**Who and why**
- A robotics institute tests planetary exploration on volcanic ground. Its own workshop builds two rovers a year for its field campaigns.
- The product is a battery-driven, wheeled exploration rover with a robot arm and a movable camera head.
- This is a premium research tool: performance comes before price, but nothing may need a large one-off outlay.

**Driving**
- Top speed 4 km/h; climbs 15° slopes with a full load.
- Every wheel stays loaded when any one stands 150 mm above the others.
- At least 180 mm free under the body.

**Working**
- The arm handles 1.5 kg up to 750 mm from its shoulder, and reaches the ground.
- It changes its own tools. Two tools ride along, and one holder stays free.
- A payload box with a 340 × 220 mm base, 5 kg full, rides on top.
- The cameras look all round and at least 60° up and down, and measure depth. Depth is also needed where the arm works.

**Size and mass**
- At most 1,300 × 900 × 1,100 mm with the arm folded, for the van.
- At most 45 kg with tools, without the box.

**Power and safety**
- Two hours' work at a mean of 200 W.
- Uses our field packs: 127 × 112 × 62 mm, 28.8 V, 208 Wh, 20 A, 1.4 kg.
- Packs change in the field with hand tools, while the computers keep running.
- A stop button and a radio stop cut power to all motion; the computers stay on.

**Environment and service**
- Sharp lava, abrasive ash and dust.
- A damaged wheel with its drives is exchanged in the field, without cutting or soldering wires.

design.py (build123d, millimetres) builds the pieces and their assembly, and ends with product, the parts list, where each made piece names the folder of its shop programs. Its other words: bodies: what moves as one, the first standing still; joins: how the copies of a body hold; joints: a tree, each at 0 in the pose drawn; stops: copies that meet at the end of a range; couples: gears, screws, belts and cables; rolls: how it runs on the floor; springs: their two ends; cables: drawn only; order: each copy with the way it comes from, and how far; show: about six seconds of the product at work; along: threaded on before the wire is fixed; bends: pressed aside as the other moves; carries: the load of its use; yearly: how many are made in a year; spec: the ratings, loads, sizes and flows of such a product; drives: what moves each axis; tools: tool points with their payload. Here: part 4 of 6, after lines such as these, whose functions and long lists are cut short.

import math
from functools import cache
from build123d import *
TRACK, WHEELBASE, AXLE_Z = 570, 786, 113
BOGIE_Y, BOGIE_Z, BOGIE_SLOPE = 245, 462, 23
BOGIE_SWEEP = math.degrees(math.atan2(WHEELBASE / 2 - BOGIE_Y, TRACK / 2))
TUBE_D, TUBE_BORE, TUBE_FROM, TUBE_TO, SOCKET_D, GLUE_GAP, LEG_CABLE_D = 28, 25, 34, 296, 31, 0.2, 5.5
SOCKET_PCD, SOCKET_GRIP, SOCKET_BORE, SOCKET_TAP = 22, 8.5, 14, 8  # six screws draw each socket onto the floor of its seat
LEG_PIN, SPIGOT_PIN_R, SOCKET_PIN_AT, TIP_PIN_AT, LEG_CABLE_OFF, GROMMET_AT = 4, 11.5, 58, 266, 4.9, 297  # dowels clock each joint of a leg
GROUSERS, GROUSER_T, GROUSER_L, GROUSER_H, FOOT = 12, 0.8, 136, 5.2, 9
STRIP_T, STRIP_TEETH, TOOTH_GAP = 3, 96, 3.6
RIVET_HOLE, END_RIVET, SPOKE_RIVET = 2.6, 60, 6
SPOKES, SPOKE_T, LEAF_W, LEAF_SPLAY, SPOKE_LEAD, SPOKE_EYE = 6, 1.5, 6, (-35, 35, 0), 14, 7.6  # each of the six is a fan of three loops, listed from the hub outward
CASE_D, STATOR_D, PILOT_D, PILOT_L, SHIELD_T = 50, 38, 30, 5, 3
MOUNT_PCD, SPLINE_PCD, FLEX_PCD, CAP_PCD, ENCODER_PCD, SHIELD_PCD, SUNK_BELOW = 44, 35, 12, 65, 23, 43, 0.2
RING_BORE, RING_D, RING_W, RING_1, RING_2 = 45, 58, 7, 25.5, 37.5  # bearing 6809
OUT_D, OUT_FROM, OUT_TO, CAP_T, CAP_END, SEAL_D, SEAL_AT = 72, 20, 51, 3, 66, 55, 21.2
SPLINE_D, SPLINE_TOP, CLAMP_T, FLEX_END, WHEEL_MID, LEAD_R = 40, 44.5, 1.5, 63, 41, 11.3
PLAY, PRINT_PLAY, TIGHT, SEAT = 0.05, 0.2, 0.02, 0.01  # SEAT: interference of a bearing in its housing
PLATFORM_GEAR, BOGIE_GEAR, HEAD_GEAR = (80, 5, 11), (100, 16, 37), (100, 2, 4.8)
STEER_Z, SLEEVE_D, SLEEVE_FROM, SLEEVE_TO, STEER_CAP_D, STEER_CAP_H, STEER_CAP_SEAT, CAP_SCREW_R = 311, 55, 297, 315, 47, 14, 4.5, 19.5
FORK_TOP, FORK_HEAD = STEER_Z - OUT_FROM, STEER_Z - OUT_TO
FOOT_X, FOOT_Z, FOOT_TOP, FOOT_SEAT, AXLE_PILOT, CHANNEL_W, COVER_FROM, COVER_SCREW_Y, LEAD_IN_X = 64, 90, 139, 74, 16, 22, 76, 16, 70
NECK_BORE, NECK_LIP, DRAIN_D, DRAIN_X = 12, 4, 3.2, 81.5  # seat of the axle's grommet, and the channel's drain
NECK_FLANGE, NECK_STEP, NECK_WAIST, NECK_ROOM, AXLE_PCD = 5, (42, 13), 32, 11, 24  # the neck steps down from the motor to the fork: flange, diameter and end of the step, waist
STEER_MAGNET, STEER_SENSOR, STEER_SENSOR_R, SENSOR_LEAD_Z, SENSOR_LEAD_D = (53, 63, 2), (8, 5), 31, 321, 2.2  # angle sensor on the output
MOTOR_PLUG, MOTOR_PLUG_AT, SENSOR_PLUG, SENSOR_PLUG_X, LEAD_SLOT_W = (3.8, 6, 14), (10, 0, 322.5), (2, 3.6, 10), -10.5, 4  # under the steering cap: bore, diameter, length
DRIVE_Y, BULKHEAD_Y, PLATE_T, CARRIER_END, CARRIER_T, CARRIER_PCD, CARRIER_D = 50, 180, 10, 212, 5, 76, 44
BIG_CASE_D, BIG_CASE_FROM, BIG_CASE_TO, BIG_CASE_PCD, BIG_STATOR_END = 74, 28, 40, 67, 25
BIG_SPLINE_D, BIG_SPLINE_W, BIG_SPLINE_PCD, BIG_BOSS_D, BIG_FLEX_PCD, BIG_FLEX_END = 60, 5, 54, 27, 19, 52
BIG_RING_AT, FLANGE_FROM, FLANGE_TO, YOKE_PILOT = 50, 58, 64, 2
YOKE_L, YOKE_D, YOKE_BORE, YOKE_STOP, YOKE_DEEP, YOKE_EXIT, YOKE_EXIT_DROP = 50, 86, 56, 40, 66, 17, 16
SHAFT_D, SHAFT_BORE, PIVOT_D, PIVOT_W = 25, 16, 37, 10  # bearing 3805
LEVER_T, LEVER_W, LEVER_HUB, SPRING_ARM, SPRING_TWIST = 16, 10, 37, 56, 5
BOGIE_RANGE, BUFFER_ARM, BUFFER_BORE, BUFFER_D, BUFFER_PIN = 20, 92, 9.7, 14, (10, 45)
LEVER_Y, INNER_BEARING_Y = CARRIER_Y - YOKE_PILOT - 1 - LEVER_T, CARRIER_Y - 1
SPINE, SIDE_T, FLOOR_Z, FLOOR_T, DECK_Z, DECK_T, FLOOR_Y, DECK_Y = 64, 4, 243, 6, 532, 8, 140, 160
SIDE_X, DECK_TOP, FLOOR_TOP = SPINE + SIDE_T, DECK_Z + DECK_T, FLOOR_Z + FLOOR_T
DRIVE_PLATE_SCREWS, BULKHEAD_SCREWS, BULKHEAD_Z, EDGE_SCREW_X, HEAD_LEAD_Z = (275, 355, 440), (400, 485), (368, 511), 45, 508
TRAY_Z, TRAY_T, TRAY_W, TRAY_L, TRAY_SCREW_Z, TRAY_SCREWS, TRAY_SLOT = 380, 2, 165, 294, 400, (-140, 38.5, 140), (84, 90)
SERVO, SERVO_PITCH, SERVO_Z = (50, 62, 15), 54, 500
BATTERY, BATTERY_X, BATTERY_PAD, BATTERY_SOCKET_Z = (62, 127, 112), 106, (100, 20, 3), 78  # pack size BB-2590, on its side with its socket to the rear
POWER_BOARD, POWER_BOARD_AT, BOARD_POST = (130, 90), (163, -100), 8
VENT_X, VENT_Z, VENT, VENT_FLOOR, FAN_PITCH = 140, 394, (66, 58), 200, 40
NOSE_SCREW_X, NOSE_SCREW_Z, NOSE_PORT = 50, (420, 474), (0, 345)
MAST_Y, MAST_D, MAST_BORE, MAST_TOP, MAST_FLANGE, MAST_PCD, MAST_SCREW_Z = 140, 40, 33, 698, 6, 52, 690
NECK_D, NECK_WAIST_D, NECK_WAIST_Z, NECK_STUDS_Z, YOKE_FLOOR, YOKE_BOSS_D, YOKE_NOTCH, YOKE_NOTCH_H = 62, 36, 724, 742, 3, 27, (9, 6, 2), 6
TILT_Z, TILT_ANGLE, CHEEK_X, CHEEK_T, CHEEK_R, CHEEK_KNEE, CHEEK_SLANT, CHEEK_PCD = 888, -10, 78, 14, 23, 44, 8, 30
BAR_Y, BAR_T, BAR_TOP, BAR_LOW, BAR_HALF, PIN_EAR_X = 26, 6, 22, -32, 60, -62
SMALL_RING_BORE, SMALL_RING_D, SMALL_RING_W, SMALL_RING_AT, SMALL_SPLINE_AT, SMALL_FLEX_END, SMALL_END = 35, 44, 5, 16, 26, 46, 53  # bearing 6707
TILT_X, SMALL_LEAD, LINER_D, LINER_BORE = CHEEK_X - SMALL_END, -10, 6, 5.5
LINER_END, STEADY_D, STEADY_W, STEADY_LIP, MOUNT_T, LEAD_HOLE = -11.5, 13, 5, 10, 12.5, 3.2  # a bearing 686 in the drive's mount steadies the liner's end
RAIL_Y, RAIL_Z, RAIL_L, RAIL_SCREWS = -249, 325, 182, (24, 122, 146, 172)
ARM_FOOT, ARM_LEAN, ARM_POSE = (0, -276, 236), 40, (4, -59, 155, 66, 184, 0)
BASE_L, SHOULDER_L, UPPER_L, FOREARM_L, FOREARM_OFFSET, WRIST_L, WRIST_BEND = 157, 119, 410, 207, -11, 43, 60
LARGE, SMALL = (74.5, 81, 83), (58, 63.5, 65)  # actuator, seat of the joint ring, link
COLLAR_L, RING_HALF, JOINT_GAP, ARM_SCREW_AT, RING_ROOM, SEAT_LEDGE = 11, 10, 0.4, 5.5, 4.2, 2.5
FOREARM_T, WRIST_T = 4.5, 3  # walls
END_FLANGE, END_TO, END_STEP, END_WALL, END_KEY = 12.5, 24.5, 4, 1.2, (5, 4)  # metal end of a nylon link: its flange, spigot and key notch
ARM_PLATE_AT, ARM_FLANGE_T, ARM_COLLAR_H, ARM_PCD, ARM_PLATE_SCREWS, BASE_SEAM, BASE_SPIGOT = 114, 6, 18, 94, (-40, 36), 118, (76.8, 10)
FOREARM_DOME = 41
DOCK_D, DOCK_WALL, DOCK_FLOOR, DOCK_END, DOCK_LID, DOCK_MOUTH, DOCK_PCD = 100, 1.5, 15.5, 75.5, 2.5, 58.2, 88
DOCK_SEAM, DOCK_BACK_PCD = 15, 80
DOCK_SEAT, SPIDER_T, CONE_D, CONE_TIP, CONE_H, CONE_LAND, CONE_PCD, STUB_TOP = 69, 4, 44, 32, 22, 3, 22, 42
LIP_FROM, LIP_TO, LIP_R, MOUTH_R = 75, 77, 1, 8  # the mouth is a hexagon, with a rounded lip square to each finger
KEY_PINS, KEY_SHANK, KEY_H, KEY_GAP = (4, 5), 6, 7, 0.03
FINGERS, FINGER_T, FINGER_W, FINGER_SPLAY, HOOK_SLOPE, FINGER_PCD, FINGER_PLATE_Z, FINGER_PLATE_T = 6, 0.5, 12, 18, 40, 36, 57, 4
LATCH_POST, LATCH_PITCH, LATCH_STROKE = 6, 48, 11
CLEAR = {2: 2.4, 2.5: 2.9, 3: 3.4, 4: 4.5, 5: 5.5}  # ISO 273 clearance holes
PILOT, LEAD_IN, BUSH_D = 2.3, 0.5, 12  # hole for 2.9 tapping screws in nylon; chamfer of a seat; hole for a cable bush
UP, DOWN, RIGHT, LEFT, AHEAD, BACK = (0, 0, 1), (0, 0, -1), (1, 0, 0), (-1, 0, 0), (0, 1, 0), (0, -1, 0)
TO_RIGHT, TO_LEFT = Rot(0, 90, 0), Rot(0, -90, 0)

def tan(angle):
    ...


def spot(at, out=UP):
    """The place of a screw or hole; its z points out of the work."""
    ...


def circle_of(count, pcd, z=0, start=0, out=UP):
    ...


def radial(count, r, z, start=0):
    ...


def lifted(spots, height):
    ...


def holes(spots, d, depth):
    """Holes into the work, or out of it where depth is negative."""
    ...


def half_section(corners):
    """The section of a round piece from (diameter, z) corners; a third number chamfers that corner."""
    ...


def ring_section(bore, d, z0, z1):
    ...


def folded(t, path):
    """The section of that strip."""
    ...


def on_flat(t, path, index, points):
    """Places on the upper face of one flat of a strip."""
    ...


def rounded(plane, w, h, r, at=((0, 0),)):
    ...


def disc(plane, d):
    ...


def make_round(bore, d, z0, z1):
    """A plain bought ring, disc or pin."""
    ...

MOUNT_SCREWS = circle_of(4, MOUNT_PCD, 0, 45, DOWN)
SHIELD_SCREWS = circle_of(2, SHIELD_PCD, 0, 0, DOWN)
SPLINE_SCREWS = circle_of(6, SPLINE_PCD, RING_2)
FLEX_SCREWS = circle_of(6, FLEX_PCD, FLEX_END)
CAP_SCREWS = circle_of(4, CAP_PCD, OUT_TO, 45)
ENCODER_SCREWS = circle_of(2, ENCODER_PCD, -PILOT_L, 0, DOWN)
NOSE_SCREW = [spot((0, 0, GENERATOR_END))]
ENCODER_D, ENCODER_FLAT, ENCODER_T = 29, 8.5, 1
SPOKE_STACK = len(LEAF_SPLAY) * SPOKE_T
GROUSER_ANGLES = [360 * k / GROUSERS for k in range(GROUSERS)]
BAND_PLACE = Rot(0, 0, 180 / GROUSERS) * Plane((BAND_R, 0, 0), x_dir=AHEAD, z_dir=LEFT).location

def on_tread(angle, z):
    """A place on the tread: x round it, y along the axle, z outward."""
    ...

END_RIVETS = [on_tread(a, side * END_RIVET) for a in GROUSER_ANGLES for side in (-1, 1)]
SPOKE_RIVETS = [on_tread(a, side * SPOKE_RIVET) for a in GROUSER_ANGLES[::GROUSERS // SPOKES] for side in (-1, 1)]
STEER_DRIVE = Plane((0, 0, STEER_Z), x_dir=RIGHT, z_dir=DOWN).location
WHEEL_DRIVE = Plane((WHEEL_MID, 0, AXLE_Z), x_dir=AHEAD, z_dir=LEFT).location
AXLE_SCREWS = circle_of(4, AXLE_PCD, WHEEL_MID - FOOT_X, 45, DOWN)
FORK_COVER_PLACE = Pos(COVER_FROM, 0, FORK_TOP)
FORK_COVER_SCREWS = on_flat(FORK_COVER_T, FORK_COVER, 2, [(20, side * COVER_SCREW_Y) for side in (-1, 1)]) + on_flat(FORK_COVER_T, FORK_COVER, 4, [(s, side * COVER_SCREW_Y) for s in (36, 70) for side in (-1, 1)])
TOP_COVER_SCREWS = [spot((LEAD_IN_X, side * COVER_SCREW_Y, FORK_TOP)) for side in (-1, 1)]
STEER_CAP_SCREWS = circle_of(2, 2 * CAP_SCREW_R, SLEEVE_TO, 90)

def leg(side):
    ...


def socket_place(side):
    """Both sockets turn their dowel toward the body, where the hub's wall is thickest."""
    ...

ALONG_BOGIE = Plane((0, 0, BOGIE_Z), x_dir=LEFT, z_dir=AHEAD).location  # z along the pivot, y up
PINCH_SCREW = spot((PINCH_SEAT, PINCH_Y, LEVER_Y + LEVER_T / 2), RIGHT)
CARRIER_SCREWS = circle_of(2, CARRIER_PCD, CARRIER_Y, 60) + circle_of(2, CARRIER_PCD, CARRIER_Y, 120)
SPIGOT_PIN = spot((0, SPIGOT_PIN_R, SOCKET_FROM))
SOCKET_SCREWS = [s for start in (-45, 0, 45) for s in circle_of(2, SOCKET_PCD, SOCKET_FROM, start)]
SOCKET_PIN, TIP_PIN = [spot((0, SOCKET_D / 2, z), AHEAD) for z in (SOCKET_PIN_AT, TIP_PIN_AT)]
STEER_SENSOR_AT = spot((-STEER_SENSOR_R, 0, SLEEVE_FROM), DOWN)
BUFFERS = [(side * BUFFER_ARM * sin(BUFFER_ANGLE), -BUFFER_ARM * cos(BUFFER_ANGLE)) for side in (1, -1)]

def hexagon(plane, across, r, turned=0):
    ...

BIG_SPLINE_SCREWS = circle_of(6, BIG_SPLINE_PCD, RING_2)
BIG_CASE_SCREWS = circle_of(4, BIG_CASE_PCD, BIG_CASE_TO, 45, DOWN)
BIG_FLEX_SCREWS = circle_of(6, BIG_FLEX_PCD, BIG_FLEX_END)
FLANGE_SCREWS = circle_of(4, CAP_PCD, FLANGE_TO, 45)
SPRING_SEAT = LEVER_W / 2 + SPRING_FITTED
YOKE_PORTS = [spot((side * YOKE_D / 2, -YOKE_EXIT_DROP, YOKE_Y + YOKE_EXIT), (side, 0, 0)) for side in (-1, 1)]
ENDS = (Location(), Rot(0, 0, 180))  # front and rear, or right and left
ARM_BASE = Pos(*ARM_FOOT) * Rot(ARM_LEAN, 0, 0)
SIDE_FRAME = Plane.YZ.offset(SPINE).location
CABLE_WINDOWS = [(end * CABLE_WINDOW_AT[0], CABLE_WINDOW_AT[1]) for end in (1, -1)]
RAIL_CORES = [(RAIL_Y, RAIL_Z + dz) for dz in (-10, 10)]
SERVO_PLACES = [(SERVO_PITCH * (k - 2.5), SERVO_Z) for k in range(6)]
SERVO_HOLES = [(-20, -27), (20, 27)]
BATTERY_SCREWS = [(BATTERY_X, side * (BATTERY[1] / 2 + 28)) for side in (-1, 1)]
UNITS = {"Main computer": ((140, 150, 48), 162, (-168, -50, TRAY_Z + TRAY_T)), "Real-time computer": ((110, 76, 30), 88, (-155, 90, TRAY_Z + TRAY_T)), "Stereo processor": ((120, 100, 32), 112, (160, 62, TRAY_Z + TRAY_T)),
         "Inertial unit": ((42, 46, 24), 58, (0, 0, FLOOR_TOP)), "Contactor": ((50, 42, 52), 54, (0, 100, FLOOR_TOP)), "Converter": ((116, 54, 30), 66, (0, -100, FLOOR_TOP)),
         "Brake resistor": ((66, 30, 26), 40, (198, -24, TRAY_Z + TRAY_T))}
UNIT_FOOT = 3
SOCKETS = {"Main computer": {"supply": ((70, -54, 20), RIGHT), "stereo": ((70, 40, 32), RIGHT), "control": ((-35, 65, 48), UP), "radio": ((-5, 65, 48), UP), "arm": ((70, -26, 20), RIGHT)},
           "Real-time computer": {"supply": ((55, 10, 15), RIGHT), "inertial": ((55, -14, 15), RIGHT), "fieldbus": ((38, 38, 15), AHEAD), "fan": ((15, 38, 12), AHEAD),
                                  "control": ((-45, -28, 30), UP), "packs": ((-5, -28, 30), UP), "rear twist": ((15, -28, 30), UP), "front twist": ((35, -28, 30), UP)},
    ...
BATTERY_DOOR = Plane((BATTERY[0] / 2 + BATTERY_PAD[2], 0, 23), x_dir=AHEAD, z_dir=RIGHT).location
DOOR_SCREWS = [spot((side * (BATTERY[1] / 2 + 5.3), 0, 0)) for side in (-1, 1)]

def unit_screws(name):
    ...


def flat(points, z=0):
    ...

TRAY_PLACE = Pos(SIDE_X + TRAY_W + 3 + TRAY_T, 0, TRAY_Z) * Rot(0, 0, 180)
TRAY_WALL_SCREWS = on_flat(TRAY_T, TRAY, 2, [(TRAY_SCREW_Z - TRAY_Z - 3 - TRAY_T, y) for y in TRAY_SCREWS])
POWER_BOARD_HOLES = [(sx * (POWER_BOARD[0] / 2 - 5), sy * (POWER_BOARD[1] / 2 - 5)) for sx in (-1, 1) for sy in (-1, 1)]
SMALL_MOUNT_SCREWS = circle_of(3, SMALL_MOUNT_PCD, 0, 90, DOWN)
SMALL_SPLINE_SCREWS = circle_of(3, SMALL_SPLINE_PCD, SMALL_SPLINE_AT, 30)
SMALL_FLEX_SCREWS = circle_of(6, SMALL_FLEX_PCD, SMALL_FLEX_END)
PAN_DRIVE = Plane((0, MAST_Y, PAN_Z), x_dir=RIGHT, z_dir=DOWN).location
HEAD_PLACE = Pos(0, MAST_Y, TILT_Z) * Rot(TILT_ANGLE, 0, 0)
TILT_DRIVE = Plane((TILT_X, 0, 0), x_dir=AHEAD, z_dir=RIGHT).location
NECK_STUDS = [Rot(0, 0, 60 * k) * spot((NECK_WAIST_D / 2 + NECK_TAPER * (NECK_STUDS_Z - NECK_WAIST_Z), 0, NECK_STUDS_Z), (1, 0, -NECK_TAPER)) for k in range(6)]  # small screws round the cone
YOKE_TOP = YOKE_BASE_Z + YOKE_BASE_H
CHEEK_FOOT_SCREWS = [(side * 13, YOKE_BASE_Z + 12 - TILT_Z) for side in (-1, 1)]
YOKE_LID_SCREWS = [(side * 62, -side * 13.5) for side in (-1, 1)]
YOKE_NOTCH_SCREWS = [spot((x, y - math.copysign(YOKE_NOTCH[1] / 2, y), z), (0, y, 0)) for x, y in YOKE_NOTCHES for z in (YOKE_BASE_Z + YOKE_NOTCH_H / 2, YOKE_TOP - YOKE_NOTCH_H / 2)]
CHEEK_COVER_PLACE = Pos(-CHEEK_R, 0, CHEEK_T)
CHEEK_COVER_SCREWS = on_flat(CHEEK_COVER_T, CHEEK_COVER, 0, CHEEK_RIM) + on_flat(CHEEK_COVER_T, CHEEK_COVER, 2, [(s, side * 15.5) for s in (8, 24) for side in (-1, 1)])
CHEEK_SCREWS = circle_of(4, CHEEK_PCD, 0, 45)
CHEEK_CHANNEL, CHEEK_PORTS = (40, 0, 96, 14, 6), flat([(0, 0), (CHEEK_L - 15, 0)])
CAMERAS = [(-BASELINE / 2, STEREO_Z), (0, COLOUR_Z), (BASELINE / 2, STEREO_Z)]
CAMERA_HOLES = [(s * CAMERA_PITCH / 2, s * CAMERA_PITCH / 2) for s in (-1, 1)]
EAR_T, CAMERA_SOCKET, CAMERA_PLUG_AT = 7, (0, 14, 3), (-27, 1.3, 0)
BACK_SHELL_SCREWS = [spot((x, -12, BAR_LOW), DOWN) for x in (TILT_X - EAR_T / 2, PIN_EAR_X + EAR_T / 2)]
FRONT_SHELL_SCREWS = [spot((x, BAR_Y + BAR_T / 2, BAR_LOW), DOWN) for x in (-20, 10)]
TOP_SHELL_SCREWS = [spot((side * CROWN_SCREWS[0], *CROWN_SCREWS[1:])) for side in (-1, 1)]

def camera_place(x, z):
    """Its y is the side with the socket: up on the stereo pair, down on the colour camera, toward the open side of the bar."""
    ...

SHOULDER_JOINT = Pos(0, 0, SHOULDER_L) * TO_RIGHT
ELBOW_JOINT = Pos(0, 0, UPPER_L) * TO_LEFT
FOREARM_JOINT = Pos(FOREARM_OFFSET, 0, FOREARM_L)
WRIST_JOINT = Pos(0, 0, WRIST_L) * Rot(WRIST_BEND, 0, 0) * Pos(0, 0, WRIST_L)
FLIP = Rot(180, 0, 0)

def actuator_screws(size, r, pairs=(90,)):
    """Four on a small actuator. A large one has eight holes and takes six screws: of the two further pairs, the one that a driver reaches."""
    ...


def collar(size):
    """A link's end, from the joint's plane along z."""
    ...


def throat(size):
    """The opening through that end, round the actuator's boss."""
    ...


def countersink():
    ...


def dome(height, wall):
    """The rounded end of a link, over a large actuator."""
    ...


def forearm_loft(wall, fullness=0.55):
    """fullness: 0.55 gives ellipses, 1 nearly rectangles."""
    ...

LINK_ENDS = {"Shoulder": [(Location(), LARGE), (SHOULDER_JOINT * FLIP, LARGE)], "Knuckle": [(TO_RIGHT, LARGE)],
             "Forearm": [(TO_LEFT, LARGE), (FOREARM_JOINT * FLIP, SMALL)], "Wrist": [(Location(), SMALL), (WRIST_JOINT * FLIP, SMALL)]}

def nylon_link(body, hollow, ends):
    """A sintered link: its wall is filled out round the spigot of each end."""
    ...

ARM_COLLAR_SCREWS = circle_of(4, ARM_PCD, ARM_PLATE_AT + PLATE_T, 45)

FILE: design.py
@cache
def make_base_flange():
    with BuildPart() as base:
        (d, seat, link), flange, top = LARGE, ARM_PLATE_AT + PLATE_T, BASE_L - JOINT_GAP
        (spigot, length), bore = BASE_SPIGOT, d - 2 * SEAT_LEDGE
        revolve(half_section([(bore, BASE_SEAM - length), (spigot, BASE_SEAM - length, 0.5), (spigot, BASE_SEAM), (link, BASE_SEAM, 0.5), (link, flange), (103, flange), (103, flange + ARM_FLANGE_T, 0.5), (link, flange + ARM_FLANGE_T),
                              (link, BASE_L - RING_HALF), (seat, BASE_L - RING_HALF), (seat, top), (d + PLAY, top, LEAD_IN), (d + PLAY, BASE_L - COLLAR_L), (bore, BASE_L - COLLAR_L)]), Axis.Z)
        with Locations(*[Pos(0, 0, BASE_L) * FLIP * s for s in actuator_screws(LARGE, seat / 2 - 0.25, [0])]):
            add(countersink(), mode=Mode.SUBTRACT)
        holes(ARM_COLLAR_SCREWS, CLEAR[4], -ARM_FLANGE_T)
    return base.part


@cache
def make_arm_collar():
    with BuildPart() as ring:
        z = ARM_PLATE_AT + PLATE_T
        revolve(half_section([(103.5, z + 0.5), (108, z + 0.5, 0.5), (108, z + 10), (104, z + ARM_COLLAR_H - 3), (90, z + ARM_COLLAR_H + 2), (LARGE[2] + 0.6, z + ARM_COLLAR_H + 2), (LARGE[2] + 0.6, z + ARM_FLANGE_T, 0.5), (103.5, z + ARM_FLANGE_T)]), Axis.Z)
        holes(lifted(ARM_COLLAR_SCREWS, ARM_FLANGE_T), CLEAR[4], -6)
        holes(lifted(ARM_COLLAR_SCREWS, ARM_FLANGE_T + 6), 7.5, -12)
    return ring.part


@cache
def make_forearm():
    with BuildPart() as body:
        add(forearm_loft(0))
        add([frame * collar(size) for frame, size in LINK_ENDS["Forearm"]] + [TO_LEFT * dome(FOREARM_DOME, 0)])
    with BuildPart() as hollow:
        add([forearm_loft(FOREARM_T), TO_LEFT * dome(FOREARM_DOME, FOREARM_T)])
        for frame, size in LINK_ENDS["Forearm"]:
            add(frame * make_round(0, size[1] + 2 * RING_ROOM + 2 * FOREARM_T, 0, COLLAR_L + 3.5), mode=Mode.SUBTRACT)
            add(frame * throat(size))
    return nylon_link(body.part, hollow.part, LINK_ENDS["Forearm"])


@cache
def make_wrist():
    start = END_FLANGE + 0.5
    bend = Axis((0, -(WRIST_L - start) / tan(WRIST_BEND / 2), start), RIGHT)
    with BuildPart() as body:
        revolve(disc(Plane.XY.offset(start), SMALL[2] - 1), bend, WRIST_BEND)
        for frame, size in LINK_ENDS["Wrist"]:
            add(frame * collar(size))
    with BuildPart() as hollow:
        revolve(disc(Plane.XY.offset(start), SMALL[2] - 2 - 2 * WRIST_T), bend, WRIST_BEND)
    return nylon_link(body.part, hollow.part, LINK_ENDS["Wrist"])


@cache
def make_joint_ring(size):
    """A split band that springs into the seat over the screws."""
    with BuildPart() as ring:
        revolve(half_section([(size[1] + 0.1, 0.3 - RING_HALF), (size[1] + 3.1, 0.3 - RING_HALF, 0.5), (size[1] + 3.1, RING_HALF - 0.3, 0.5), (size[1] + 0.1, RING_HALF - 0.3)]), Axis.Z, 359)
    return ring.part


# ---- Dock: a linear actuator draws six spring fingers back through the mouth, which closes them behind a tool's collar;
# they meet it 2 mm before the end of the stroke and pull it onto the seat until the actuator stalls, and its lead screw holds them there.
# Closing them takes 26 N of its 100, and bends them to 520 MPa.
# The sloping hooks and the cone lead in a stub that is 6 mm aside
LATCH_Z = DOCK_FLOOR + LATCH_POST
LATCH_SCREWS = circle_of(2, LATCH_PITCH, LATCH_Z)
DOCK_RIM_SCREWS = radial(3, DOCK_D / 2, DOCK_SEAT + 3, 90)
DOCK_BACK_SCREWS = [s for start in (-7, 7) for s in circle_of(4, DOCK_BACK_PCD, COLLAR_L, start, DOWN)]  # four pairs, for a bracket
SPIDER_SCREWS = circle_of(3, DOCK_PCD, DOCK_SEAT, 30)
CONE_SCREWS = circle_of(2, CONE_PCD, DOCK_SEAT, 0, DOWN)
CONE_KEYS = circle_of(2, CONE_PCD, DOCK_SEAT + CONE_H, 90)
FINGER = [7.6, (90 - FINGER_SPLAY, 4 * FINGER_T), 26.5, (90 + FINGER_SPLAY + HOOK_SLOPE, 4 * FINGER_T), 3.2]
FINGER_SCREW = 3.5


@cache
def make_dock_body():
    with BuildPart() as body:
        d, bore = SMALL[0], DOCK_D - 2 * DOCK_WALL
        revolve(half_section([(d + 0.1, JOINT_GAP, 0.4), (d + 10, JOINT_GAP, 1), (d + 10, COLLAR_L), (DOCK_D - 1, COLLAR_L, 2), (DOCK_D - 1, DOCK_SEAM), (DOCK_D, DOCK_SEAM), (DOCK_D, DOCK_END),
                              (bore, DOCK_END, 0.4), (bore, DOCK_FLOOR), (40, DOCK_FLOOR), (40, COLLAR_L), (d + 0.1, COLLAR_L)]), Axis.Z)
        holes(actuator_screws(SMALL, d / 2 + 5), CLEAR[3], 5.5)
        holes(DOCK_RIM_SCREWS, CLEAR[2.5], DOCK_WALL + 1)
        holes(lifted(LATCH_SCREWS, -LATCH_POST), 3, DOCK_FLOOR - COLLAR_L)
        holes(DOCK_BACK_SCREWS, 2.5, DOCK_FLOOR - COLLAR_L)
    return body.part


@cache
def make_dock_mouth(milled=True):
    """Each finger slides on a straight lip with its whole width; open, it stands free of it, with its hook 1.2 mm outside a tool's collar."""
    with BuildPart() as mouth:
        spigot, face, bore = DOCK_D - 2 * DOCK_WALL - 0.1, DOCK_END + DOCK_LID, DOCK_MOUTH - 2
        revolve(half_section([(bore, LIP_FROM), (80, LIP_FROM), (80, DOCK_SEAT), (spigot, DOCK_SEAT, 0.5), (spigot, DOCK_END), (DOCK_D, DOCK_END), (DOCK_D, face, 1), (70, face), (68, LIP_TO), (bore, LIP_TO)]), Axis.Z)
        if milled:
            extrude(hexagon(Plane.XY.offset(LIP_FROM), DOCK_MOUTH, MOUTH_R, 30), LIP_TO - LIP_FROM, mode=Mode.SUBTRACT)
            fillet(mouth.faces().filter_by(Plane.XY).filter_by_position(Axis.Z, LIP_TO - 0.1, LIP_TO + 0.1)[0].inner_wires()[0].edges(), LIP_R)
        holes(SPIDER_SCREWS, CLEAR[2.5], DOCK_SEAT - DOCK_END)
        holes(lifted(SPIDER_SCREWS, DOCK_END - DOCK_SEAT), 5.2, -DOCK_LID)
        holes(DOCK_RIM_SCREWS, 2.5, 11)
    return mouth.part


@cache
def make_dock_spider():
    """The seat of a tool's rim; its arms pass between the fingers."""
    with BuildPart() as spider:
        with BuildSketch() as plan:
            Circle(CONE_D / 2 + 2)
            with PolarLocations(0, 3, 30):
                Rectangle(DOCK_D / 2, 11, align=(Align.MIN, Align.CENTER))
            Circle(DOCK_D / 2 - DOCK_WALL - 0.5, mode=Mode.INTERSECT)
            fillet(plan.vertices(), 1)
        extrude(amount=SPIDER_T)
        holes(lifted(SPIDER_SCREWS, -DOCK_SEAT), 2.5, -SPIDER_T)
        holes(lifted(CONE_SCREWS, DOCK_SEAT - SPIDER_T), CLEAR[3], -SPIDER_T)
    return spider.part


@cache
def make_dock_cone():
    with BuildPart() as cone:
        top = DOCK_SEAT + CONE_H
        revolve(half_section([(14, DOCK_SEAT), (CONE_D - 0.15, DOCK_SEAT), (CONE_D - 0.15, DOCK_SEAT + CONE_LAND), (CONE_TIP - 0.2, top), (14, top)]), Axis.Z)
        holes(CONE_SCREWS, 3, 10)
        for place, d in zip(CONE_KEYS, KEY_PINS):
            holes([place], d + KEY_GAP, KEY_SHANK + 2)
    return cone.part


@cache
def make_key_pin(d):
    with BuildPart() as pin:
        revolve(half_section([(0, -KEY_SHANK), (d, -KEY_SHANK, 0.3), (d, KEY_H - 4), (d - 3, KEY_H), (0, KEY_H)]), Axis.Z)
    return pin.part


@cache
def make_latch_actuator():
    with BuildPart() as case:
        extrude(rounded(Plane.XY.offset(LATCH_Z), LATCH_PITCH + 8, 28, 4), 2)
        extrude(rounded(Plane.XY.offset(LATCH_Z), 28, 28, 4), 23)
        holes(flat([(0, 0)], LATCH_Z + 23), 8.1, 21)
        holes(LATCH_SCREWS, CLEAR[3], -2)
    return case.part


@cache
def make_latch_rod():
    with BuildPart() as rod:
        revolve(ring_section(0, 8, LATCH_Z + 2 + LATCH_STROKE, FINGER_PLATE_Z), Axis.Z)
        holes(flat([(0, 0)], FINGER_PLATE_Z), 4, 9)
    return rod.part


@cache
def make_finger_plate():
    with BuildPart() as plate:
        extrude(disc(Plane.XY, 47), FINGER_PLATE_T)
        holes(flat([(0, 0)]), CLEAR[4], -FINGER_PLATE_T)
        holes(circle_of(FINGERS, FINGER_PCD), 2.5, -FINGER_PLATE_T)
    return plate.part


@cache
def make_dock_finger():
    with BuildPart() as finger:
        extrude(folded(FINGER_T, FINGER), FINGER_W / 2, both=True)
        holes(on_flat(FINGER_T, FINGER, 0, [(FINGER_SCREW, 0)]), CLEAR[2.5], FINGER_T)
    return finger.part


# ================================================================ Where each copy stands, and the order in which it goes in
PLACES, BODIES, JOINS, JOINTS, DRIVES, COUPLES, STOPS, SPRINGS, BENDS, WHEELS = {}, {"frame": []}, [], [], [], [], [], [], [], []
HERE = Location()


def point(frame, at=(0, 0, 0)):
    return [round(v, 3) for v in (frame * Pos(*at)).position]


def heading(frame, way=UP):
    return [round(v, 5) for v in ((frame * Pos(*way)).position - frame.position).normalized()]


class Stage:
    """A group of pieces that is put together on its own. Places and ways are given in its frame."""

    def __init__(self, name, frame, body):
        self.name, self.frame, self.body, self.steps = name, frame, body, []

    def at(self, frame=HERE, body=None):
        """The same group, seen from another frame or body."""
        other = Stage(self.name, self.frame * frame, body or self.body)
        other.steps = self.steps
        return other

    def copy(self, piece, place=HERE, body=None):
        PLACES.setdefault(piece, []).append(self.frame * place)
        name = f"{piece}-{len(PLACES[piece])}"
        BODIES.setdefault(body or self.body, []).append(name)
        return name

    def step(self, copies, way, travel, **more):
        self.steps.append({"put": copies, **({"from": heading(self.frame, way), "travel": travel} if self.steps and way else {}), **more})

    def put(self, piece, place=HERE, way=UP, travel=100, join=None, **more):
        name = self.copy(piece, place)
        self.step([name], way, travel, **more)
        if join:
            JOINS.append([name, *join])
        return name

    def fasten(self, piece, spots, lift=0, travel=45):
        """Screws or rivets, each along its own axis, with its head lift above the spot."""
        ways = {}
        for s in lifted(spots, lift):
            ways.setdefault(tuple(heading(s)), []).append(self.copy(piece, s))
        for way, copies in ways.items():
            self.step(copies, way, travel)
        return [name for copies in ways.values() for name in copies]

    def bearing(self, size, place, way, inner, outer, fit="press"):
        """inner and outer: the body that carries each ring, and the copy that it sits on, if that is there yet."""
        rings = [self.copy(f"Bearing {size} {ring}", place, body) for ring, (body, _) in (("inner", inner), ("outer", outer))]
        self.step(rings, way, 80)
        JOINS.extend([ring, seat, fit] for ring, (_, seat) in zip(rings, (inner, outer)) if seat)
        return rings

    def group(self, other, way, travel):
        self.steps.append({"group": other.name, "steps": other.steps})
        self.steps.append({"put": ["@" + other.name], **({"from": heading(self.frame, way), "travel": travel} if len(self.steps) > 1 else {})})


def hinge(name, on, moves, frame, limits=None, **more):
    JOINTS.append({"name": name, "type": "hinge", "on": on, "moves": moves, "at": point(frame), "axis": heading(frame), **({"range": list(limits)} if limits else {}), **more})


def geared(joint, frame, fixed, motor, generator, flexspline, gear, speed):
    ratio, rated, peak = gear
    hinge(f"{joint} rotor", fixed, f"{joint} rotor", frame)
    COUPLES.append({"follows": f"{joint} rotor", "drive": joint, "ratio": -ratio, "between": [generator, flexspline], "unit": True})
    DRIVES.append({"joint": joint, "by": motor, "rated": rated, "peak": peak, "speed": speed, "brake": False})


def servo_motor(joint, case, shaft_frame, fixed, pieces):
    """Housing, stator and rotor, with shaft, bearings and encoder, as a group. Gives it and the copies of those three."""
    spin = f"{joint} rotor"
    motor = Stage(f"{joint} motor", case, fixed)
    housing = motor.put(pieces[0])
    if pieces[0] == "Motor housing":
        motor.put("Wear ring", travel=40, join=(housing, "press"))
    front, _ = motor.bearing("688", Pos(0, 0, 27), DOWN, (spin, None), (fixed, housing))
    stator = motor.put(pieces[1], way=DOWN, join=(housing, "glue"))
    turning = Stage(f"{joint} shaft", shaft_frame, spin)
    shaft = turning.put("Rotor shaft")
    rotor = turning.put(pieces[2], way=DOWN, join=(shaft, "glue"))
    turning.put("Encoder magnet", Pos(0, 0, -2.8), DOWN, join=(shaft, "glue"))  # magnetised across its diameter
    motor.group(turning, DOWN, 80)
    JOINS.append([front, shaft, "press"])
    _, rear = motor.bearing("686", HERE, DOWN, (spin, shaft), (fixed, None))
    lid = Stage(f"{joint} shield", motor.frame, fixed)
    JOINS.append([rear, lid.put("End shield"), "glue"])
    lid.put("Wave washer")
    motor.group(lid, DOWN, 40)
    motor.fasten("Sunk M2x8", SHIELD_SCREWS, -SUNK_BELOW)
    motor.put("Encoder board", Pos(0, 0, -PILOT_L - ENCODER_T), DOWN)
    motor.fasten("Screw M2x6", ENCODER_SCREWS, ENCODER_T)
    return motor, housing, stator, rotor


def platform_drive(stage, joint, fixed, hub, speed, clocked=0):
    """Builds a drive into the hub that the stage already holds; the motor's side is turned by clocked."""
    spin, case = f"{joint} rotor", stage.at(Rot(0, 0, clocked), fixed)
    stage.put("Shaft seal", way=UP, join=(hub, "press"))
    motor, housing, *windings = servo_motor(joint, case.frame, stage.frame, fixed, ("Motor housing", "Stator", "Rotor"))
    stage.group(motor, DOWN, 90)
    stage.bearing("6809", Pos(0, 0, RING_1), UP, (fixed, housing), (stage.body, hub))
    stage.put("Bearing spacer")
    case.put("Inner spacer")
    stage.bearing("6809", Pos(0, 0, RING_2), UP, (fixed, housing), (stage.body, hub))
    gear = [case.copy("Circular spline"), stage.copy("Wave generator", body=spin), stage.copy("Flexspline")]
    stage.step(gear, UP, 60)
    stage.at(body=spin).fasten("Screw M2.5x6", NOSE_SCREW)
    case.put("Clamp ring", Pos(0, 0, SPLINE_TOP))
    case.fasten("Screw M2.5x12", SPLINE_SCREWS, RING_W + CLAMP_T)
    stage.put("Preload shim")
    stage.put("Output cap", travel=40)
    stage.fasten("Screw M3x8", FLEX_SCREWS, CAP_END - FLEX_END)
    geared(joint, stage.frame, fixed, windings, gear[1], gear[2], PLATFORM_GEAR, speed)


def bogie_drive(joint, frame, carrier):
    """Motor, gear, output flange and spring yoke, as a group. Gives it and the yoke."""
    drive, _, *windings = servo_motor(joint, frame, frame, "frame", ("Bogie motor housing", "Bogie stator", "Bogie rotor"))
    spin, output = drive.at(body=f"{joint} rotor"), drive.at(body=carrier)
    gear = [drive.copy("Bogie circular spline"), spin.copy("Bogie wave generator"), output.copy("Bogie flexspline")]
    drive.step(gear, UP, 60)
    spin.fasten("Screw M2.5x6", NOSE_SCREW)
    drive.fasten("Screw M3x10", BIG_SPLINE_SCREWS, BIG_SPLINE_W)
    front = Stage(f"{joint} output", frame, "frame")  # pressed together on the bench, where an anvil backs the inner ring
    ring, _ = front.bearing("6809", Pos(0, 0, BIG_RING_AT), UP, (carrier, None), ("frame", front.put("Bogie bearing housing")))
    front.at(body=carrier).put("Bogie flange", join=(ring, "press"))
    drive.group(front, UP, 40)
    drive.fasten("Screw M3x20", BIG_CASE_SCREWS, BIG_CASE_TO - BIG_CASE_FROM)
    output.fasten("Screw M4x10", BIG_FLEX_SCREWS, FLANGE_FROM - BIG_FLEX_END)
    yoke = output.put("Spring yoke", Pos(0, 0, -DRIVE_Y))
    output.fasten("Screw M3x12", FLANGE_SCREWS, 6, 70)
    for port in YOKE_PORTS:
        output.at(Pos(0, 0, -DRIVE_Y) * port).put("Axle bush", join=(yoke, "press"))
    geared(joint, frame, "frame", windings, gear[1], gear[2], BOGIE_GEAR, 30)
    return drive, yoke

def wheel(name, frame, fork):
    joint = f"{name} wheel"
    stage = Stage(joint, frame, joint)
    hinge(joint, fork, joint, frame * Pos(0, 0, RING_2) * (FLIP if heading(frame)[0] > 0 else HERE))
    platform_drive(stage, joint, fork, stage.put("Output hub"), 570)
    stage.fasten("Button M3x10", CAP_SCREWS, CAP_T)
    middle = stage.at(Pos(0, 0, WHEEL_MID))
    seats = [Rot(0, 0, 360 * k / SPOKES) * Plane((OUT_D / 2, 0, SPOKE_RIVET), x_dir=UP, z_dir=RIGHT).location for k in range(SPOKES)]
    for level, splay in enumerate(LEAF_SPLAY):
        middle.step([middle.copy("Spoke", seat * Rot(0, 0, splay) * Pos(-FOOT / 2, 0, level * SPOKE_T)) for seat in seats], UP, 80)
    middle.fasten("Hexagon screw M3x10", seats, SPOKE_STACK, 12)
    tread = Stage(f"{name} tread", middle.frame, joint)
    band = tread.put("Tread band", BAND_PLACE)
    grousers = [tread.copy("Grouser", on_tread(a, 0) * Pos(-FOOT / 2, 0, 0)) for a in GROUSER_ANGLES]
    tread.step(grousers, UP, 150)
    strip = tread.put("Centre strip", Pos(0, 0, -STRIP_T / 2), join=(band, "weld"))  # TIG tacks
    tread.fasten("Tread rivet", END_RIVETS[1::2], GROUSER_T, 10)
    stage.group(tread, UP, 160)
    middle.fasten("Tread rivet", END_RIVETS[::2] + SPOKE_RIVETS[::2], GROUSER_T, 10)
    middle.fasten("Spoke rivet", SPOKE_RIVETS[1::2], GROUSER_T, 10)
    WHEELS.append([joint, strip])
    return stage


def in_line(a, b, share=0.5):
    """The place of an inline plug, on the straight of a cable from a to b."""
    return spot(Vector(a) + (Vector(b) - Vector(a)) * share, Vector(b) - Vector(a))


def wheel_loop(side):
    """Corners of the wheel's cable where it swings round the steering housing."""
    return [(x, side * y, z) for x, y, z in ((-12, -14, 336), (28, -70, 324), (78, -20, 312), (62, 58, 300), (-14, 86, 306))]


def corner(stage, name, side, bogie):
    """Fork, steering drive and wheel, hung under one tip of a bogie."""
    frame = stage.frame * Pos(side * TRACK / 2, WHEELBASE / 2, 0) * Rot(0, 0, 90 + 90 * side)
    fork, joint = f"{name} fork", f"{name} steering"
    unit = Stage(f"{name} corner", frame, fork)
    hinge(joint, bogie, fork, frame * Pos(0, 0, STEER_Z - RING_2), (-95, 95))
    arm = unit.put("Fork")
    platform_drive(unit.at(STEER_DRIVE), joint, bogie, arm, 120, -side * BOGIE_SWEEP)
    unit.at(STEER_DRIVE).fasten("Button M3x10", CAP_SCREWS, CAP_T)
    hub = wheel(name, frame * WHEEL_DRIVE, fork)
    axle = hub.at(body=fork)
    neck = axle.put("Axle neck", way=DOWN)
    axle.fasten("Screw M3x14", MOUNT_SCREWS, NECK_FLANGE)
    axle.put("Axle grommet", spot((0, 0, WHEEL_MID - FOOT_X - NECK_LIP), DOWN), DOWN, join=(neck, "press"))
    unit.group(hub, LEFT, 200)
    unit.at(WHEEL_DRIVE).fasten("Screw M3x16", AXLE_SCREWS, FOOT_SEAT - FOOT_X, 70)
    unit.put("Fork cover", FORK_COVER_PLACE, RIGHT)
    unit.at(FORK_COVER_PLACE).fasten("Button M2.5x6", FORK_COVER_SCREWS)
    unit.put("Steering magnet", Pos(0, 0, FORK_TOP), join=(arm, "glue"))
    cover = unit.put("Steering cover")
    unit.fasten("Button M2.5x8", TOP_COVER_SCREWS, 3)
    unit.put("Cover grommet", Pos(LEAD_IN_X, 0, FORK_TOP), join=(cover, "press"))
    stage.group(unit, DOWN, 60)
    top = stage.at(tip_frame(HERE, side), bogie)
    top.fasten("Screw M3x14", circle_of(4, MOUNT_PCD, SLEEVE_TO, 45))
    top.put("Motor plug", spot(MOTOR_PLUG_AT, AHEAD), travel=20)
    top.put("Sensor plug", spot((SENSOR_PLUG_X, 0, SENSOR_LEAD_Z), RIGHT), travel=20)
    cap = top.put("Steering cap", travel=20)
    top.fasten("Screw M2x8", STEER_CAP_SCREWS, STEER_CAP_SEAT)
    top.put("Cable boot", Pos(0, 0, SLEEVE_TO + STEER_CAP_H), join=(cap, "press"))
    top.put("Leg plug", in_line(*wheel_loop(side)[:2], 0.44), travel=20)
    return frame


def tip_frame(end, side):
    return end * Pos(side * TRACK / 2, WHEELBASE / 2, 0) * Rot(0, 0, 90 - side * (90 - BOGIE_SWEEP))


def bogie_module(name, end):
    """Bulkhead, spring yoke, drive and the two legs of one bogie."""
    bogie, carrier, joint = f"{name} bogie", f"{name} carrier", f"{name} bogie drive"
    frame = end * ALONG_BOGIE
    module = Stage(f"{name} module", frame, "frame")
    hinge(joint, "frame", carrier, frame * Pos(0, 0, BULKHEAD_Y), (-BOGIE_RANGE, BOGIE_RANGE))
    hinge(f"{name} bogie spring", carrier, bogie, frame * Pos(0, 0, BULKHEAD_Y + PLATE_T), (-SPRING_TWIST, SPRING_TWIST))
    bulkhead = module.put("Bulkhead", Pos(0, -BOGIE_Z, BULKHEAD_Y))
    ring, _ = module.bearing("6809", Pos(0, 0, BULKHEAD_Y), DOWN, (carrier, None), ("frame", bulkhead))
    tube = module.at(body=carrier).put("Bogie carrier", way=DOWN, join=(ring, "press"))
    rings = [module.bearing("3805", Pos(0, 0, z), way, (bogie, None), (carrier, tube))[0] for z, way in ((INNER_BEARING_Y, DOWN), (CARRIER_END - PIVOT_W, UP))]
    module.put("Roll sensor", join=(bulkhead, "glue"))
    module.at(body=carrier).put("Roll magnet", join=(tube, "glue"))
    module.at(body=carrier).put("Twist sensor", join=(tube, "glue"))
    legs = Stage(f"{name} legs", end, bogie)
    hub = legs.put("Bogie hub", ALONG_BOGIE)
    legs.at(ALONG_BOGIE).put("Twist magnet", way=DOWN, join=(hub, "glue"))
    for side in (1, -1):
        along = legs.at(leg(side))
        seat = legs.at(socket_place(side))
        seat.put("Spigot pin", SPIGOT_PIN * Pos(0, 0, -5), travel=30, join=(hub, "press"))
        socket = seat.put("Tube socket")
        seat.fasten("Screw M3x14", SOCKET_SCREWS, SOCKET_GRIP, 60)
        carbon = along.put("Bogie tube", join=(socket, "glue"))
        tip = legs.put("Bogie tip", tip_frame(HERE, side), heading(leg(side)), join=(carbon, "glue"))
        for place, sleeve in ((SOCKET_PIN, socket), (TIP_PIN, tip)):
            along.at(place).put("Leg pin", Pos(0, 0, -SOCKET_D / 2 - 15), travel=35, join=(sleeve, "press"))
        along.put("Tube grommet", Pos(0, 0, GROMMET_AT), travel=12, join=(tip, "press"))
        legs.at(tip_frame(HERE, side) * STEER_SENSOR_AT).put("Steering sensor", join=(tip, "glue"))
        legs.put("Lead grommet", tip_frame(HERE, side), travel=20, join=(tip, "glue"))
    module.group(legs, UP, 120)
    JOINS.extend([ring, hub, "press"] for ring in rings)
    module.at(body=bogie).put("Bogie spacer", way=DOWN)
    lever = module.at(body=bogie).put("Bogie lever", way=DOWN, join=(hub, "clamp"))
    module.at(body=bogie).fasten("Screw M5x25", [PINCH_SCREW])
    for side, at in zip((1, -1), BUFFERS):
        pin = module.put("Buffer pin", Pos(*at, BULKHEAD_Y + PLATE_T - BUFFER_PIN[1]), DOWN, join=(bulkhead, "press"))
        buffer = module.put("Buffer", Pos(*at, LEVER_Y), DOWN, join=(pin, "press"))
        STOPS.append({"joint": joint, "at": side * BOGIE_RANGE, "between": [lever, buffer]})
    drive, yoke = bogie_drive(joint, frame * Pos(0, 0, DRIVE_Y), carrier)
    module.group(drive, DOWN, 60)
    module.at(body=carrier).fasten("Screw M4x12", CARRIER_SCREWS, CARRIER_T)
    row = lambda x, side: spot((side * x, -SPRING_ARM, LEVER_Y + LEVER_T / 2), (side, 0, 0))
    for side in (1, -1):
        spring = module.at(body=carrier).put("Bogie spring", row(LEVER_W / 2, side), BACK, 40)
        SPRINGS.append({"copy": spring, "from": [bogie, point(frame * row(LEVER_W / 2, side))], "to": [carrier, point(frame * row(SPRING_SEAT, side))]})
        STOPS.append({"joint": f"{name} bogie spring", "at": side * SPRING_TWIST, "between": [lever, yoke]})
    module.at(body=bogie).put("Spring pin", row(-10, 1), RIGHT, join=(lever, "press"))
    for side in (1, -1):
        module.at(body=carrier).put("Seat pin", row(YOKE_D / 2 - 14, side), (side, 0, 0), join=(yoke, "press"))
    module.put("Drive plate", Pos(0, -BOGIE_Z, DRIVE_Y - PLATE_T), DOWN)
    module.at(Pos(0, 0, DRIVE_Y)).fasten("Screw M3x20", MOUNT_SCREWS, PLATE_T)
    return module, hub


def head_drive(stage, joint, fixed, turned, place):
    """Motor, bearings and gear of a head axis, as a group; turned is the output's body and its place in the motor's frame. Gives the group and the outer rings."""
    spin = f"{joint} rotor"
    motor = Stage(f"{joint} motor", stage.frame * place, fixed)
    housing = motor.put("Head motor housing")
    front, _ = motor.bearing("688", Pos(0, 0, 19), DOWN, (spin, None), (fixed, housing))
    stator = motor.put("Head stator", way=DOWN, join=(housing, "glue"))
    turning = Stage(f"{joint} shaft", motor.frame, spin)
    shaft = turning.put("Head rotor shaft")
    rotor = turning.put("Head rotor", way=DOWN, join=(shaft, "glue"))
    motor.group(turning, DOWN, 60)
    JOINS.append([front, shaft, "press"])
    lid = Stage(f"{joint} shield", motor.frame, fixed)
    shield = lid.put("Head end shield")
    lid.bearing("688", Pos(0, 0, -0.5), UP, (spin, shaft), (fixed, shield))
    motor.group(lid, DOWN, 40)
    encoder = [motor.copy("Ring encoder"), motor.copy("Encoder ring", body=spin)]
    motor.step(encoder, DOWN, 20)
    JOINS.extend([[encoder[0], shield, "glue"], [encoder[1], shaft, "glue"]])
    rings = [motor.bearing("6707", Pos(0, 0, SMALL_RING_AT + k * SMALL_RING_W), UP, (fixed, housing), (turned[0], None), "glue")[1] for k in range(2)]
    gear = [motor.copy("Head circular spline"), motor.copy("Head wave generator", body=spin), motor.copy("Head flexspline", turned[1], turned[0])]
    motor.step(gear, UP, 40)
    JOINS.append([gear[1], shaft, "glue"])
    motor.fasten("Screw M2x8", SMALL_SPLINE_SCREWS, 4.5)
    geared(joint, motor.frame, fixed, [stator, rotor], gear[1], gear[2], HEAD_GEAR, 90)
    return motor, rings


CHEEK_PLACES = [Plane((side * CHEEK_X, MAST_Y, TILT_Z), x_dir=DOWN, z_dir=(side, 0, 0)).location for side in (1, -1)]


def camera_head():
    head = Stage("head", HEAD_PLACE, "head")
    level = Rot(-TILT_ANGLE, 0, 0)
    hinge("tilt", "yoke", "head", HEAD_PLACE * TILT_DRIVE * Pos(0, 0, SMALL_RING_AT), (-90 - TILT_ANGLE, 90 - TILT_ANGLE))
    bar = head.put("Camera bar")
    steady, _ = head.at(TILT_DRIVE).bearing("686", Pos(0, 0, LINER_END), UP, ("yoke", None), ("head", bar))
    head.at(TILT_DRIVE).put("Lead sleeve", Pos(0, SMALL_LEAD), DOWN, 15, join=(bar, "glue"))
    motor, rings = head_drive(head, "tilt", "head", ("yoke", Rot(0, 0, -TILT_ANGLE)), TILT_DRIVE)
    output = motor.at(TILT_DRIVE.inverse() * level * TILT_DRIVE, "yoke")
    hub = output.put("Tilt hub")
    JOINS.extend([ring, hub, "glue"] for ring in rings)
    output.fasten("Screw M2x8", SMALL_FLEX_SCREWS, 3)
    liner = output.put("Cable liner", travel=70, join=(hub, "glue"))
    output.put("Output ring", way=DOWN, travel=20, join=(liner, "glue"))
    head.group(motor, RIGHT, 60)
    JOINS.append([steady, liner, "press"])
    head.at(TILT_DRIVE).fasten("Screw M2.5x20", SMALL_MOUNT_SCREWS, MOUNT_T, 30)
    ring, _ = head.bearing("688", spot((PIN_EAR_X, 0, 0), RIGHT), LEFT, ("yoke", None), ("head", bar))
    head.at(level, "yoke").put("Tilt pin", Plane((-CHEEK_X, 0, 0), x_dir=AHEAD, z_dir=RIGHT).location, LEFT, join=(ring, "press"))
    for x, z in CAMERAS:
        head.put("Head camera", camera_place(x, z), AHEAD)
        head.at(camera_place(x, z)).fasten("Screw M2x10", flat(CAMERA_HOLES), 6)
    head.put("Thin plug", spot(CAMERA_PLUG_AT, RIGHT), BACK, 30)
    front = head.put("Head front", way=AHEAD)
    head.fasten("Screw M2.5x8", FRONT_SHELL_SCREWS, 3)
    head.put("Visor", way=AHEAD, join=(front, "glue"))
    head.put("Head back", way=BACK)
    head.fasten("Screw M2.5x8", BACK_SHELL_SCREWS, 3)
    head.fasten("Tapping 2.9x9.5", TOP_SHELL_SCREWS, 2)
    for place in CHEEK_PLACES:
        cheek = head.at(HEAD_PLACE.inverse() * place, "yoke")
        plate = cheek.put("Cheek")
        for port in CHEEK_PORTS if place is CHEEK_PLACES[0] else ():
            cheek.put("Cable bush", port * Pos(0, 0, 3), join=(plate, "press"))
        cheek.fasten("Screw M3x10", CHEEK_SCREWS, 4)
    return head


def pan_tilt_unit():
    unit = Stage("pan-tilt unit", HERE, "frame")
    hinge("pan", "frame", "yoke", PAN_DRIVE * Pos(0, 0, SMALL_RING_AT) * FLIP, (-180, 180))
    neck = unit.put("Neck", PAN_DRIVE)
    unit.at(Pos(0, MAST_Y)).fasten("Pan M2x4", NECK_STUDS, travel=12)
    motor, rings = head_drive(unit, "pan", "yoke", ("frame", HERE), PAN_DRIVE)
    unit.group(motor, UP, 80)
    JOINS.extend([ring, neck, "glue"] for ring in rings)
    unit.at(PAN_DRIVE).fasten("Screw M2x8", SMALL_FLEX_SCREWS, 3, 90)
    liner = unit.at(PAN_DRIVE).put("Cable liner", travel=135, join=(neck, "glue"))
    unit.at(PAN_DRIVE).put("Output ring", way=DOWN, travel=20, join=(liner, "glue"))
    yoke = unit.at(Pos(0, MAST_Y), "yoke")
    mount = Stage("yoke base", yoke.frame, "yoke")
    base = mount.put("Yoke base")
    steady, _ = mount.at(Pos(0, -MAST_Y) * PAN_DRIVE).bearing("686", Pos(0, 0, LINER_END), UP, ("frame", None), ("yoke", base))
    mount.at(Pos(0, -MAST_Y) * PAN_DRIVE).put("Lead sleeve", Pos(0, SMALL_LEAD), DOWN, 15, join=(base, "glue"))
    mount.fasten("Screw M2x4", YOKE_NOTCH_SCREWS, travel=12)
    unit.group(mount, UP, 60)
    JOINS.append([steady, liner, "press"])
    unit.at(PAN_DRIVE, "yoke").fasten("Screw M2.5x12", SMALL_MOUNT_SCREWS, YOKE_FLOOR)
    yoke.put("Yoke lid", Pos(0, 0, YOKE_TOP))
    yoke.fasten("Button M2.5x6", flat(YOKE_LID_SCREWS, YOKE_TOP), 1)
    unit.group(camera_head(), UP, 80)
    for place in CHEEK_PLACES:
        cheek = unit.at(place, "yoke")
        cheek.fasten("Screw M3x10", flat([(-z, y) for y, z in CHEEK_FOOT_SCREWS]), 4)
        cheek.put("Cheek cover", CHEEK_COVER_PLACE)
        cheek.at(CHEEK_COVER_PLACE).fasten("Pan M2x4", CHEEK_COVER_SCREWS)
    return unit


def arm_frames():
    """For each axis: its frame on the link before, the same frame turned with the link after, and that link's own frame."""
    link, out = ARM_BASE, []
    for angle, (joint, to_axis) in zip(ARM_POSE, ((Pos(0, 0, BASE_L), HERE), (SHOULDER_JOINT, TO_RIGHT), (ELBOW_JOINT, TO_LEFT), (FOREARM_JOINT, HERE), (WRIST_JOINT, HERE), (WRIST_JOINT, HERE))):
        case = link * joint
        output = case * Rot(0, 0, -angle if to_axis is TO_LEFT else angle)
        link = output * to_axis.inverse()
        out.append((case, output, link))
    return out


ARM = arm_frames()
ARM_LINKS = ["frame", "shoulder", "upper arm", "forearm", "wrist 1", "wrist 2", "dock"]
DOCK = ARM[-1][2]


def dock():
    stage = Stage("dock", DOCK, "dock")
    stage.put("Dock body")
    stage.fasten("Button M2.5x4", DOCK_BACK_SCREWS, travel=12)
    stage.step([stage.copy("Latch spacer", s) for s in lifted(LATCH_SCREWS, -LATCH_POST)], UP, 80)
    latch = [stage.copy("Latch actuator"), stage.copy("Latch rod", body="fingers")]
    stage.step(latch, UP, 80)
    stage.fasten("Screw M3x12", LATCH_SCREWS, 2, 70)
    fingers = stage.at(Pos(0, 0, FINGER_PLATE_Z), "fingers")
    fingers.put("Finger plate")
    fingers.fasten("Button M4x10", [HERE], FINGER_PLATE_T)
    leaves = [fingers.put("Dock finger", Rot(0, 0, 360 * k / FINGERS) * Pos(FINGER_PCD / 2 - FINGER_SCREW, 0, FINGER_PLATE_T)) for k in range(FINGERS)]
    fingers.fasten("Button M2.5x4", circle_of(FINGERS, FINGER_PCD, FINGER_PLATE_T), FINGER_T)
    face = Stage("dock face", DOCK, "dock")
    face.put("Dock spider", Pos(0, 0, DOCK_SEAT - SPIDER_T))
    cone = face.put("Dock cone")
    face.fasten("Button M3x10", CONE_SCREWS, SPIDER_T)
    for piece, place in zip(("Small key pin", "Large key pin"), CONE_KEYS):
        face.put(piece, place, join=(cone, "glue"))
    mouth = face.put("Dock mouth")
    face.fasten("Screw M2.5x10", SPIDER_SCREWS, DOCK_END - DOCK_SEAT)
    stage.group(face, UP, 60)  # the fingers are squeezed in to pass the mouth
    stage.fasten("Button M2.5x6", DOCK_RIM_SCREWS)
    BENDS.extend([leaf, mouth] for leaf in leaves)
    JOINTS.append({"name": "latch", "type": "slide", "on": "dock", "moves": "fingers", "at": point(DOCK, (0, 0, LATCH_Z + 18)), "axis": heading(DOCK), "range": [-LATCH_STROKE, 0]})
    DRIVES.append({"joint": "latch", "by": latch, "rated": 100, "peak": 130, "speed": 4, "brake": False})
    return stage


def bonded_link(piece, frame, body):
    stage = Stage(f"{body} link", frame, body)
    nylon = stage.put(piece)
    for place, size in LINK_ENDS[piece]:
        stage.at(place).put("Large link end" if size == LARGE else "Small link end", way=DOWN, travel=30, join=(nylon, "glue"))
    return stage


def upper_arm(frame, body):
    stage = Stage("upper arm link", frame, body)
    knuckle = stage.put("Arm knuckle")
    tube = stage.put("Arm tube", travel=40, join=(knuckle, "glue"))
    stage.put("Arm knuckle", Pos(0, 0, UPPER_L) * FLIP, travel=40, join=(tube, "glue"))
    return stage


def arm(rover):
    foot = rover.at(ARM_BASE)
    base = Stage("arm base", ARM_BASE, "frame")
    base.put("Arm base", way=DOWN, join=(base.put("Base flange"), "glue"))
    foot.group(base, UP, 160)
    foot.put("Arm collar")
    foot.fasten("Screw M4x20", ARM_COLLAR_SCREWS, ARM_FLANGE_T + 6, 70)
    links = Stage("arm", HERE, "shoulder")
    links.put("Shoulder", ARM[0][2])
    limits = {1: (-133 - ARM_POSE[1], 133 - ARM_POSE[1]), 2: (ARM_POSE[2] - 161, ARM_POSE[2] + 161)}
    for k, piece in ((1, "Upper arm"), (2, "Forearm"), (3, "Wrist"), (4, "Wrist"), (5, None), (0, None)):
        (case, output, link), stage = ARM[k], links if k else rover
        size, kind = (LARGE, "Large") if k < 3 else (SMALL, "Small")
        before, after, joint = stage.at(case, ARM_LINKS[k]), stage.at(output, ARM_LINKS[k + 1]), f"arm {k + 1}"
        hinge(joint, before.body, after.body, case, limits.get(k))
        halves = [before.copy(f"{kind} actuator case"), after.copy(f"{kind} actuator output")]
        before.step(halves, UP, 40)
        DRIVES.append({"joint": joint, "by": halves, "rated": 12 if k < 3 else 3.6, "peak": 30 if k < 3 else 7, "speed": 36 if k < 3 else 48, "brake": False})
        screws = actuator_screws(size, size[1] / 2 - 0.25, [90 if k else 0])
        before.at(FLIP).fasten("Sunk M3x8", screws, travel=12 if k else 70)
        if k == 5:
            after.group(dock(), UP, 40)
            after.fasten("Button M3x10", actuator_screws(SMALL, SMALL[0] / 2 + 5), travel=12)
            continue
        if piece in LINK_ENDS:
            after.group(bonded_link(piece, link, after.body), UP, 40)
        elif piece:
            after.group(upper_arm(link, after.body), UP, 40)
        else:
            after.group(links, UP, 40)
        after.fasten("Sunk M3x8", screws, travel=12 if k else 70)
        before.put(f"{kind} joint ring" if k else "Base joint ring", way=None, in_place="opened")  # the split ring is sprung open and over its seat


def side_frame(side):
    stage = Stage("right side" if side > 0 else "left side", HERE, "frame")
    place = Pos(0 if side > 0 else -SPINE - SIDE_X, 0, 0) * SIDE_FRAME
    stage.put("Side frame", place)
    for at in CABLE_WINDOWS:
        stage.put("Edge guard", place * Pos(*at), None, in_place="opened")  # the strip is bent into the window and closes over its edge
    stage.put("Tool rail", Pos(side * SIDE_X, RAIL_Y, RAIL_Z) * Rot(0, 0, 90 - 90 * side), (side, 0, 0))
    stage.fasten("Button M5x16", [spot((side * SPINE, y, z), (-side, 0, 0)) for y, z in RAIL_CORES])
    return stage


def on_side(side, points):
    return [spot((side * SIDE_X, y, z), (side, 0, 0)) for y, z in points]


def fit_unit(stage, name, screw):
    x, y, z = UNITS[name][2]
    stage.put(name, Pos(x, y, z))
    stage.fasten(screw, flat(unit_screws(name), z), UNIT_FOOT, 70)


def bolt_unit(stage, name):
    fit_unit(stage, name, "Screw M3x8")
    stage.fasten("Nut M3", [spot((x, y, TRAY_Z), DOWN) for x, y in unit_screws(name)])


def fan_lead(side, unit):
    return tuple(Vector(UNITS[unit][2]) + Vector(SOCKETS[unit]["fan"][0])), (side * VENT_X, VENT_FLOOR - 18, VENT_Z)


# Straights in the spine that carry an inline plug: the head's three cables, and the arm's supply and data
MAST_CORES = [(-1.45, 0), (0.72, -1.25), (0.72, 1.25)]
HEAD_LEADS = [(at, (3 * x, 28, HEAD_LEAD_Z + 3 * y)) for at, (x, y) in zip(((26, -14, 440), (-26, 14, 440), (8, -22, 428)), MAST_CORES)]
ARM_LEADS = [((0, -100, 318), (0, -160, NOSE_PORT[1] + 4)), ((-30, -110, 352), (-4.6, -160, NOSE_PORT[1] + 4))]


def servo_place(side, y, z):
    return Plane((side * SIDE_X, y, z), x_dir=(0, side, 0), z_dir=(side, 0, 0)).location

def electronics(rover):
    for side, end in zip((1, -1), ENDS):
        for y, z in SERVO_PLACES:
            rover.put("Head servo drive" if side * y == -SERVO_PITCH / 2 else "Servo drive", servo_place(side, y, z), (side, 0, 0))
        rover.fasten("Screw M3x6", on_side(side, [(y + side * dy, z + dz) for y, z in SERVO_PLACES for dy, dz in SERVO_HOLES]), UNIT_FOOT)
        bay = rover.at(end * Pos(BATTERY_X, 0, FLOOR_TOP))
        holder = Stage("right bay" if side > 0 else "left bay", bay.frame, "frame")
        cradle = holder.put("Battery tray")
        for place in DOOR_SCREWS:
            holder.put("Insert M3", BATTERY_DOOR * place, RIGHT, join=(cradle, "press"))
        bay.group(holder, RIGHT, 100)
        bay.fasten("Screw M3x8", flat([(0, y) for _, y in BATTERY_SCREWS]), 3)
        tray = Stage("right tray" if side > 0 else "left tray", HERE, "frame")
        tray.put("Electronics tray", end * TRAY_PLACE)
        for name in ("Stereo processor",) if side > 0 else ("Main computer", "Real-time computer"):
            bolt_unit(tray, name)
        rover.group(tray, (side, 0, 0), 200)
        rover.at(end * TRAY_PLACE).fasten("Button M4x6", TRAY_WALL_SCREWS, travel=200)
    bolt_unit(rover, "Brake resistor")
    board = rover.at(Pos(*POWER_BOARD_AT, TRAY_Z + TRAY_T))
    board.step([board.copy("Board spacer", s) for s in flat(POWER_BOARD_HOLES)], UP, 20)
    board.put("Power board", Pos(0, 0, BOARD_POST))
    board.fasten("Screw M3x16", flat(POWER_BOARD_HOLES), BOARD_POST + 1.6)
    board.fasten("Nut M3", [spot((x, y, -TRAY_T), DOWN) for x, y in POWER_BOARD_HOLES])
    for side, unit in ((1, "Stereo processor"), (-1, "Real-time computer")):
        rover.put("Thin plug", in_line(*fan_lead(side, unit)), travel=20)
